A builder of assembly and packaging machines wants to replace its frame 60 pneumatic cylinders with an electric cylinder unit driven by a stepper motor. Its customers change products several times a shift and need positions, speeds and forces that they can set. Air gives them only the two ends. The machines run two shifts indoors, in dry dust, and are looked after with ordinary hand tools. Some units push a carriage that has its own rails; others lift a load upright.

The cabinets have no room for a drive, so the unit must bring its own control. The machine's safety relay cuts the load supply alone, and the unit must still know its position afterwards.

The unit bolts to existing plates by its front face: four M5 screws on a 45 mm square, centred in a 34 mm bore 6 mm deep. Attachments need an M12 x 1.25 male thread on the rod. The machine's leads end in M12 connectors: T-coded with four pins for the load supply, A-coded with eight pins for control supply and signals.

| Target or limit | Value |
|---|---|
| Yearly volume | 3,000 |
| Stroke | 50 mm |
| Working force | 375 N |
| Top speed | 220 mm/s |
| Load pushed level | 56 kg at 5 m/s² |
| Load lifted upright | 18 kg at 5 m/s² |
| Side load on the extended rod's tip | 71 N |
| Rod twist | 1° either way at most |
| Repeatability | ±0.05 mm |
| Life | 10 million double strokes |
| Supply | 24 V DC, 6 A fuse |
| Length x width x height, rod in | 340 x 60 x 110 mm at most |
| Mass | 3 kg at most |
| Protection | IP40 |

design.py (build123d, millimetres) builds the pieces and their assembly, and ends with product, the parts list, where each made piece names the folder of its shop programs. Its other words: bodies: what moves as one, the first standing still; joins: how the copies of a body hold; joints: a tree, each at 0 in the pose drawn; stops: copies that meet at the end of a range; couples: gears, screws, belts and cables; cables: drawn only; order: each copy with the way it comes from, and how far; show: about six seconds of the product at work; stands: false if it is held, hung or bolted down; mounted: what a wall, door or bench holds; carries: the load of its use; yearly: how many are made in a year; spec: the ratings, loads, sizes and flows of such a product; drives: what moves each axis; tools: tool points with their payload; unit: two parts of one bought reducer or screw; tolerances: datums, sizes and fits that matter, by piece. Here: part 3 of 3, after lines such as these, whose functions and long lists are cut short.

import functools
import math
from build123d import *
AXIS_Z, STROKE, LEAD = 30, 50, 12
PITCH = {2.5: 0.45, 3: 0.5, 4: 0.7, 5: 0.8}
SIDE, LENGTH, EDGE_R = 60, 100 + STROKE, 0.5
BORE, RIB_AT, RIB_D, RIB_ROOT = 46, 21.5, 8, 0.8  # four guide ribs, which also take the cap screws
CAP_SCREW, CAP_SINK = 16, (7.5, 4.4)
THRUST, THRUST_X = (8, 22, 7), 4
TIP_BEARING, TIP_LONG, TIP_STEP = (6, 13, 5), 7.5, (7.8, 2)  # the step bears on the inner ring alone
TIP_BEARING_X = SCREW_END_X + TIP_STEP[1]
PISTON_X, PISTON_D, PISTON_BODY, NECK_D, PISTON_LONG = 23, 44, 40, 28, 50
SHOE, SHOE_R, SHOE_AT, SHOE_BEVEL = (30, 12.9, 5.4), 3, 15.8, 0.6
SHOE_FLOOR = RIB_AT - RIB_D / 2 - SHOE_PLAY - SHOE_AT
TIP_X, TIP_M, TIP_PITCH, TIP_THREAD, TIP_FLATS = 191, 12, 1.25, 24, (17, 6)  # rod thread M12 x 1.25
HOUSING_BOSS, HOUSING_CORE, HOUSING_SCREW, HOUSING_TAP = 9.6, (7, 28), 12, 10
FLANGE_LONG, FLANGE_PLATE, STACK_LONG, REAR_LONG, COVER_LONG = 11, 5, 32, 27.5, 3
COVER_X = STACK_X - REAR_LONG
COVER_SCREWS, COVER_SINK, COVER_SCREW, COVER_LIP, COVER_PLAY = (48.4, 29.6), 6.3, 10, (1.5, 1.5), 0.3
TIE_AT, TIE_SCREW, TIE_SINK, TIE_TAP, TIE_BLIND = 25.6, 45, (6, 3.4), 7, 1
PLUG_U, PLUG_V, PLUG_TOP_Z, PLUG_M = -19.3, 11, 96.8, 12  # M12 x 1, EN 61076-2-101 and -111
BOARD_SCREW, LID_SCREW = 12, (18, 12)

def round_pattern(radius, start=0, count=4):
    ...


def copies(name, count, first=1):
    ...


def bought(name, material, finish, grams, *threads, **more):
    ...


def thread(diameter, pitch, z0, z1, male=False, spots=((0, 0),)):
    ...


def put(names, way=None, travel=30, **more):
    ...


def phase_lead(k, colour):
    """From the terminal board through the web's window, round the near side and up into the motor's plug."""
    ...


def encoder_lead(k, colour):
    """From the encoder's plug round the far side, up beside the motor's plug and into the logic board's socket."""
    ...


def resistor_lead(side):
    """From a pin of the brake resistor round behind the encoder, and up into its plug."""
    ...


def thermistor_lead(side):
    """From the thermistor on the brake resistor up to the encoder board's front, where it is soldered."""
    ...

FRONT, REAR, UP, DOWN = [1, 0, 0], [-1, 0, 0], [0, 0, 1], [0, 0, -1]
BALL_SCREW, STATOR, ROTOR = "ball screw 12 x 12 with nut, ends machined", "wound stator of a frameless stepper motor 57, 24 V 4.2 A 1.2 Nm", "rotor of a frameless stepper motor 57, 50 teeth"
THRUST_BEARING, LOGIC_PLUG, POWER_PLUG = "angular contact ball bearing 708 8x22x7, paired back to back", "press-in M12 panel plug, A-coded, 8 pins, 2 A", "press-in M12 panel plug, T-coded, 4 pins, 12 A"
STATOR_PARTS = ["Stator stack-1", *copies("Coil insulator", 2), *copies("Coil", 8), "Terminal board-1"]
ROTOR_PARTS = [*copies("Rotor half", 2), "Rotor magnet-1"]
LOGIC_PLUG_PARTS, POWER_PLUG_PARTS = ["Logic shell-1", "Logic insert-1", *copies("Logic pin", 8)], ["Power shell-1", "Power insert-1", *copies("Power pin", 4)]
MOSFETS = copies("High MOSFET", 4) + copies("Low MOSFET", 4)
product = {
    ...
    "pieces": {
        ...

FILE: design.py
        "Switch magnet": bought("ring magnet NdFeB 33x28x4", "NdFeB", "nickel", 7),
        "Rod nut": {"bought": "ISO4035 M12x1.25", "finish": "zinc steel"},
        "Stator stack": bought(STATOR, "electrical steel", "#1a1a1a paint", 363),
        "Coil insulator": bought(STATOR, "PA6", "white plastic", 2),
        "Coil": bought(STATOR, "copper", "copper", 7),
        "Terminal board": bought(STATOR, "FR4", "green plastic", 0.3),
        "Rotor half": bought(ROTOR, "electrical steel", "steel", 72),
        "Rotor magnet": bought(ROTOR, "NdFeB", "#3aa58a paint", 8),
        "Wave washer": bought("wave spring washer 16x21.6x0.25, free height 1.5", "spring steel", "blackened steel", 0.3, flexible=True),
        "Encoder magnet": {"bought": "MAGNET 6x2.5"},  # polarised across its diameter
        "Cap screw": {"bought": f"ISO4762 M4x{CAP_SCREW}"},
        "Housing screw": {"bought": f"ISO4762 M4x{HOUSING_SCREW}"},
        "Motor screw": {"bought": f"ISO4762 M4x{HOUSING_SCREW}", "finish": "zinc steel"},
        "Hub screw": {"bought": "ISO4762 M3x12"},
        "Tie screw": {"bought": f"ISO4762 M3x{TIE_SCREW}"},
        "Encoder screw": {"bought": "ISO4762 M2.5x6"},
        "Base screw": {"bought": "ISO7380 M3x8", "finish": "zinc steel"},
        "Cover screw": bought(f"countersunk cross-head screw ISO 7046 M3x{COVER_SCREW}", "steel", "zinc steel", 0.6, thread(3, 0.5, -1.65, -COVER_SCREW, True)),
        "Resistor screw": {"bought": "ISO4762 M3x8"},
        "Thermistor": bought("NTC thermistor 10 kilohm in a ring lug for 3 mm screws", "brass", "tin", 0.4),
        "Board screw": bought(f"thread-rolling pan-head screw DIN 7500 M2.5x{BOARD_SCREW}", "steel", "zinc steel", 0.6, thread(2.5, -PITCH[2.5], 0, -BOARD_SCREW, True)),
        "Long lid screw": {"bought": f"TAPPING 2.2x{LID_SCREW[0]}", "finish": "zinc steel"},
        "Short lid screw": {"bought": f"TAPPING 2.2x{LID_SCREW[1]}", "finish": "zinc steel"},
        "Board spacer": bought("solder-on spacer 4.4x2.7x5", "steel", "tin", 0.4),
        "Plug seal": {"bought": "ORING 14.4x1"},
        "Logic shell": bought(LOGIC_PLUG, "brass", "nickel", 5.9),
        "Logic insert": bought(LOGIC_PLUG, "PA6", "#141414 plastic", 1.8),
        "Logic pin": bought(LOGIC_PLUG, "brass", "gold", 0.1),
        "Power shell": bought(POWER_PLUG, "brass", "nickel", 5.9),
        "Power insert": bought(POWER_PLUG, "PA6", "#141414 plastic", 1.3),
        "Power pin": bought(POWER_PLUG, "brass", "gold", 0.3),
        "Motor socket": bought("keyed board socket 2 x 2, 3 mm pitch, 8.5 A", "PA6", "black plastic", 0.7),
        "Motor plug": bought("keyed crimp plug 2 x 2, 3 mm pitch, 8.5 A", "PA6", "black plastic", 0.8),
        "Resistor socket": bought("keyed board socket 2 x 1, 3 mm pitch, 8.5 A", "PA6", "black plastic", 0.5),
        "Resistor plug": bought("keyed crimp plug 2 x 1, 3 mm pitch, 8.5 A", "PA6", "black plastic", 0.5),
        "Brake resistor": bought("thick-film power resistor TO-220, 15 ohm 50 W", "epoxy", "black plastic", 2),
        "Earth spring": bought("solder-on contact spring 2.5 wide, 13 high", "phosphor bronze", "gold", 0.1, flexible=True),
        "Signal socket": bought("keyed board socket, 6 ways, 1 mm pitch", "PA6", "white plastic", 0.1),
        "Signal plug": bought("keyed crimp plug, 6 ways, 1 mm pitch", "PA6", "white plastic", 0.1),
        "Pin header": bought("pin header 2 x 6, 1.27 mm pitch", "PA6", "black plastic", 0.2),
        "Header socket": bought("socket strip 2 x 6, 1.27 mm pitch", "PA6", "black plastic", 0.2),
        "High MOSFET": bought("P-channel MOSFET SiSS5623DN, 3.3 x 3.3, 60 V 10 A, 24 milliohm", "epoxy", "black plastic", 0.03),
        "Low MOSFET": bought("N-channel MOSFET CSD18543Q3A, 3.3 x 3.3, 60 V 12 A, 12 milliohm", "epoxy", "black plastic", 0.03),
        "Key switch": bought("side-push tactile switch 4.5 x 3.4 x 3.3", "PA6", "black plastic", 0.1),
    },
    # The shoes' floors, their pockets and the ribs' crests set the guide's play.
    "tolerances": {
        "Guide shoe": {"features": [{"at": [0, 0, SHOE_FLOOR], "position": 0.09}]},
        "Piston": {"features": [{"at": [x, y, PISTON_BODY / 4], "place": 0.015} for x, y in round_pattern(SHOE_AT)]},
        "Profile": {"features": [{"at": [x, y, LENGTH / 2], "position": 0.025} for x, y in round_pattern(RIB_AT - RIB_D / 2)]},
    },
    "bodies": {
        "frame": ["Profile-1"],
        "rod": ["Ball nut-1", "Piston-1", *copies("Guide shoe", 4), "Switch magnet-1", "Rod-1", "Rod end-1", "Rod nut-1"],
        "rotor": ["Ball screw-1", *copies("Thrust bearing inner", 2), "Locknut-1", "Tip bearing inner-1", "Tip clip-1", *copies("Coupling hub", 2), *copies("Hub screw", 2), "Spider-1",
                  "Motor shaft-1", *ROTOR_PARTS, *copies("Rotor spacer", 2), *copies("Motor bearing inner", 2), "Encoder magnet-1"],
        "tip ring": ["Tip ring-1", "Tip bearing outer-1"],
    },
    "joins": [
        ["Buffer-1", "Bearing housing-1", "glue"], ["Buffer-2", "Front cap-1", "glue"], ["Rod bush-1", "Front cap-1", "press"], ["Wiper-1", "Front cap-1", "snap"],
        ["Switch magnet-1", "Piston-1", "glue"], ["Tip bearing outer-1", "Tip ring-1", "snap"], *[[shoe, "Piston-1", "press"] for shoe in copies("Guide shoe", 4)],
        # Thread locker, since the drive's torque reverses; the other machine screws get it too, but are not listed
        ["Locknut-1", "Ball screw-1", "glue"], ["Bearing retainer-1", "Bearing housing-1", "glue"], ["Ball nut-1", "Piston-1", "glue"], ["Rod-1", "Piston-1", "glue"], ["Rod end-1", "Rod-1", "glue"],
        *[[f"Hub screw-{k}", f"Coupling hub-{k}", "glue"] for k in (1, 2)],
        ["Coupling hub-1", "Ball screw-1", "clamp"], ["Coupling hub-2", "Motor shaft-1", "clamp"], *[["Spider-1", hub, "press"] for hub in copies("Coupling hub", 2)],
        *[[part, "Motor shaft-1", "press"] for part in copies("Rotor half", 2) + copies("Motor bearing inner", 2)], ["Encoder magnet-1", "Motor shaft-1", "glue"],
        ["Signal socket-1", "Encoder board-1", "solder"], *[[f"Signal plug-{k}", f"Signal socket-{k}", "press"] for k in (1, 2)],
        *[[f"{kind} plug-1", f"{kind} socket-1", "snap"] for kind in ("Motor", "Resistor")],
        *[[part, "Logic board-1", "solder"] for part in ["Signal socket-2", "Header socket-1", *copies("Key switch", 3), *copies("Board spacer", 3), *copies("Logic pin", 8)]],
        *[[part, "Power board-1", "solder"] for part in ["Pin header-1", "Motor socket-1", "Resistor socket-1", "Earth spring-1", *MOSFETS, *copies("Power pin", 4)]],
        *[[part, "Controller base-1", "snap"] for part in copies("Button", 3)], *[[part, "Lid-1", "press"] for part in ("Power shell-1", "Logic shell-1")],
        ["Light guide-1", "Lid-1", "glue"], ["Thermal pad-1", "Lid-1", "glue"],  # the pad is self-adhesive
    ],

    "joints": [
        {"name": "stroke", "type": "slide", "on": "frame", "moves": "rod", "at": [PISTON_X + PISTON_BODY / 2, 0, AXIS_Z], "axis": FRONT, "range": [0, STROKE]},
        {"name": "rotor", "type": "hinge", "on": "frame", "moves": "rotor", "at": [THRUST_X + THRUST[2], 0, AXIS_Z], "axis": FRONT},
        {"name": "tip bearing", "type": "hinge", "on": "frame", "moves": "tip ring", "at": [TIP_BEARING_X + TIP_BEARING[2] / 2, 0, AXIS_Z], "axis": FRONT},
    ],
    "stops": [{"joint": "stroke", "at": 0, "between": ["Piston-1", "Buffer-1"]}, {"joint": "stroke", "at": STROKE, "between": ["Piston-1", "Buffer-2"]}],
    "couples": [{"follows": "rotor", "drive": "stroke", "ratio": -360 / LEAD, "between": ["Ball screw-1", "Ball nut-1"], "unit": True}],
    # 1.2 N m holding torque through the 12 mm lead at 90% gives 565 N; 0.8 N m gives the rated 375 N; 1,100 rpm gives 220 mm/s.
    # At 5 m/s2, with the rotor's inertia, 56 kg pushed level ask 320 N and 18 kg lifted 310 N.
    "drives": [{"joint": "stroke", "by": ["Stator stack-1", "Rotor half-1"], "rated": 375, "peak": 560, "speed": 220, "brake": False}],
    "tools": [{"on": "Rod end-1", "at": [TIP_X, 0, AXIS_Z], "payload_kg": 56}],  # pushed level on a guide of its own; 18 kg lifted upright
    # Load rail: 24 V, 5.3 A, from the T-coded plug through fuse, reverse-polarity transistor and surge diode to a link of 450 uF, 50 V and two 60 V bridges.
    # Logic rail: 24 V, 0.3 A, from the A-coded plug to the logic board; its converter gives 3.3 V, 0.15 A, to that board, the encoder and the driver's logic side.
    # Two 24 V inputs and two 100 mA outputs share the A-coded plug. Each output has a transistor to plus and one to ground, limited to 150 mA; the link's transceiver shares the second's pin.
    # Motor: each bridge drives one phase (4.2 A, 6 A peak) through two 0.75 mm2 leads and the 8.5 A plug. The bridges lose 1.8 W at full current.
    # Brake resistor: a chopper on the link switches it on at 29.6 V and off at 28.4 V, through two 0.35 mm2 leads, with a diode across them. It takes 58 W; 18 kg going down give 39 W.
    # Encoder: 3.3 V, ground, clock, select and data through five leads; its command input is tied on its board, so that it only sends the angle. The sixth lead reads the brake resistor's thermistor. Temperature sensor: on the power board, through the pin header; it and the chopper have 5 V from the link.
    # Earth: from pin 4 of the T-coded plug to the lid and both shells by the rear board screw, and to the motor by the contact spring on a base screw.
    # There is no holding brake, fan or stop button: the machine's safety relay cuts the load rail, the chopper goes on working, and the logic rail keeps the position.
    "cables": [
        *[phase_lead(k, colour) for k, colour in enumerate(("black", "blue", "green", "red"))],
        *[encoder_lead(k, colour) for k, colour in enumerate(("red", "black", "yellow", "green", "blue", "white"))],
        *[resistor_lead(side) for side in (-1, 1)],
        *[thermistor_lead(side) for side in (-1, 1)],
    ],
    "order": [
        put("Profile-1"),
        {"group": "thrust block", "steps": [
            put("Bearing housing-1"),
            *[put([f"Thrust bearing outer-{k}", f"Thrust bearing inner-{k}"], REAR) for k in (2, 1)],
            put("Buffer-1", FRONT, 10)]},
        {"group": "tip support", "steps": [put("Tip ring-1"), put(["Tip bearing outer-1", "Tip bearing inner-1"], REAR, 10)]},
        {"group": "drive", "steps": [
            put(["Ball screw-1", "Ball nut-1"]), put("Piston-1", FRONT, 120), put("Switch magnet-1", FRONT, 80), put("@tip support", FRONT, 12), put("Tip clip-1", FRONT, 12),
            put("Rod-1", FRONT, 80), put("@thrust block", REAR, 45), put("Locknut-1", REAR, 25), put("Bearing retainer-1", REAR, 25),
            *[put(f"Guide shoe-{k + 1}", way, 12) for k, way in enumerate((UP, [0, -1, 0], DOWN, [0, 1, 0]))]]},
        put("@drive", REAR, 165), put(copies("Cap screw", 4), REAR),
        {"group": "front end", "steps": [put("Front cap-1"), put("Rod bush-1", REAR, 25), put("Wiper-1", FRONT, 10), put("Buffer-2", REAR, 10)]},
        put("@front end", FRONT, 40), put(copies("Cap screw", 4, 5), FRONT), put("Rod end-1", FRONT, 15), put("Rod nut-1", FRONT, 15), put("Vent-1", UP, 10),
        put("Coupling hub-1", REAR, 15), put("Hub screw-1", UP, 25), put("Spider-1", REAR, 15), put("Coupling housing-1", REAR, 35), put(copies("Housing screw", 4), REAR, 55),
        {"group": "motor rotor", "steps": [
            put("Motor shaft-1"), put(ROTOR_PARTS, FRONT, 65), put("Rotor spacer-1", REAR, 20), put("Rotor spacer-2", FRONT, 40),
            put(["Motor bearing inner-1", "Motor bearing outer-1"], REAR, 15), put(["Motor bearing inner-2", "Motor bearing outer-2"], FRONT, 35), put("Encoder magnet-1", REAR, 8)]},
        {"group": "encoder", "steps": [put("Encoder board-1"), put("Signal socket-1", REAR, 8), put("Signal plug-1", UP, 8)]},
        {"group": "base", "steps": [put("Controller base-1"), put(copies("Button", 3), [0, -1, 0], 8)]},
        {"group": "motor", "steps": [
            # The stator's plug goes ahead of it through the web's window; all three plugs are led up through the base and the lid's gasket.
            put("Rear housing-1"), put(STATOR_PARTS, FRONT, 15), put("@motor rotor", FRONT, 60), put("Wave washer-1", FRONT, 30), put("Motor flange-1", FRONT, 40),
            put(copies("Tie screw", 4), FRONT, 55), put("Coupling hub-2", FRONT, 20), put("Hub screw-2", [0, -1, 0], 25),
            # The thermistor hangs from the encoder board by its leads until the resistor's screw takes it.
            put("@encoder", REAR, 15), put(copies("Encoder screw", 2), REAR, 20),
            put("Brake resistor-1", REAR, 20), put("Thermistor-1", REAR, 20), put("Resistor screw-1", REAR, 25),
            put("Base gasket-1", UP, 10), put("@base", UP, 10), put(copies("Base screw", 4), UP, 25), put("Lid gasket-1", UP, 10)]},
        {"group": "logic", "steps": [put("Logic board-1"), put(["Signal socket-2", *copies("Key switch", 3)], DOWN, 8), put(["Header socket-1", *copies("Board spacer", 3)], UP, 8)]},
        {"group": "power", "steps": [put("Power board-1"), put(MOSFETS, UP, 8), put(["Pin header-1", "Motor socket-1", "Earth spring-1"], DOWN, 8), put("Resistor socket-1", DOWN, 12)]},
        {"group": "power plug", "steps": [put(POWER_PLUG_PARTS), put("Plug seal-1", UP, 15)]},
        {"group": "logic plug", "steps": [put(LOGIC_PLUG_PARTS), put("Plug seal-2", UP, 15)]},
        # The head is the whole of the electronics: it is built and tested apart, and is changed by the lid's four screws.
        {"group": "head", "steps": [
            put("Lid-1"), put("@power plug", UP, 15), put("@logic plug", UP, 22), put(["Light guide-1", "Thermal pad-1"], DOWN, 15),
            put("@power", DOWN, 15), put("@logic", DOWN, 15), put(copies("Board screw", 3), DOWN, 15),
            # Held above the base, it takes the plugs on their slack leads, in the open.
            put(["Motor plug-1", "Resistor plug-1"], DOWN, 10), put("Signal plug-2", [0, -1, 0], 3.5)]},
        {"group": "motor unit", "steps": [
            put("@motor"), put("@head", UP, 35), put(copies("Long lid screw", 2) + copies("Short lid screw", 2), UP, 20),
            # The slack is drawn down into its loops from the open rear.
            put("Rear cover-1", REAR, 10), put(copies("Cover screw", 4), REAR, 15)]},
        put("@motor unit", REAR, 35), put(copies("Motor screw", 4), REAR, 80),
    ],
    "show": [{"move": {"stroke": 42}, "seconds": 1}, {"move": {"stroke": STROKE}, "seconds": 1.2, "steady": True}, {"move": {"stroke": 0}, "seconds": 1.2},
             {"move": {"stroke": STROKE / 2}, "seconds": 0.7}, {"move": {"stroke": STROKE}, "seconds": 0.7}, {"move": {"stroke": 0}, "seconds": 1.2}],
    "carries": [{"on": ["Rod end-1"], "newtons": 375, "way": REAR}],
    "stands": False,
    "mounted": ["Profile-1"],
    "spec": {
        "grams": 2639, "size": [TIP_X - COVER_X + COVER_LONG, SIDE, PLUG_TOP_Z], "volts": 24, "watts": 127, "ip": 40,
        "mates": [["Rod end-1", "M12x1.25"], ["Motor flange-1", "NEMA 23"]],
        "work": [{"drive": "stroke", "by": "motor", "out": "stroke", "travel": STROKE, "newtons": 375, "rated": 560}],
        "loads": [{"on": "Rod end-1", "newtons": 375, "way": REAR, "at": [TIP_X, 0, AXIS_Z]},
                  {"on": "Rod end-1", "newtons": 71, "way": DOWN, "at": [TIP_X, 0, AXIS_Z]}],
    },
}
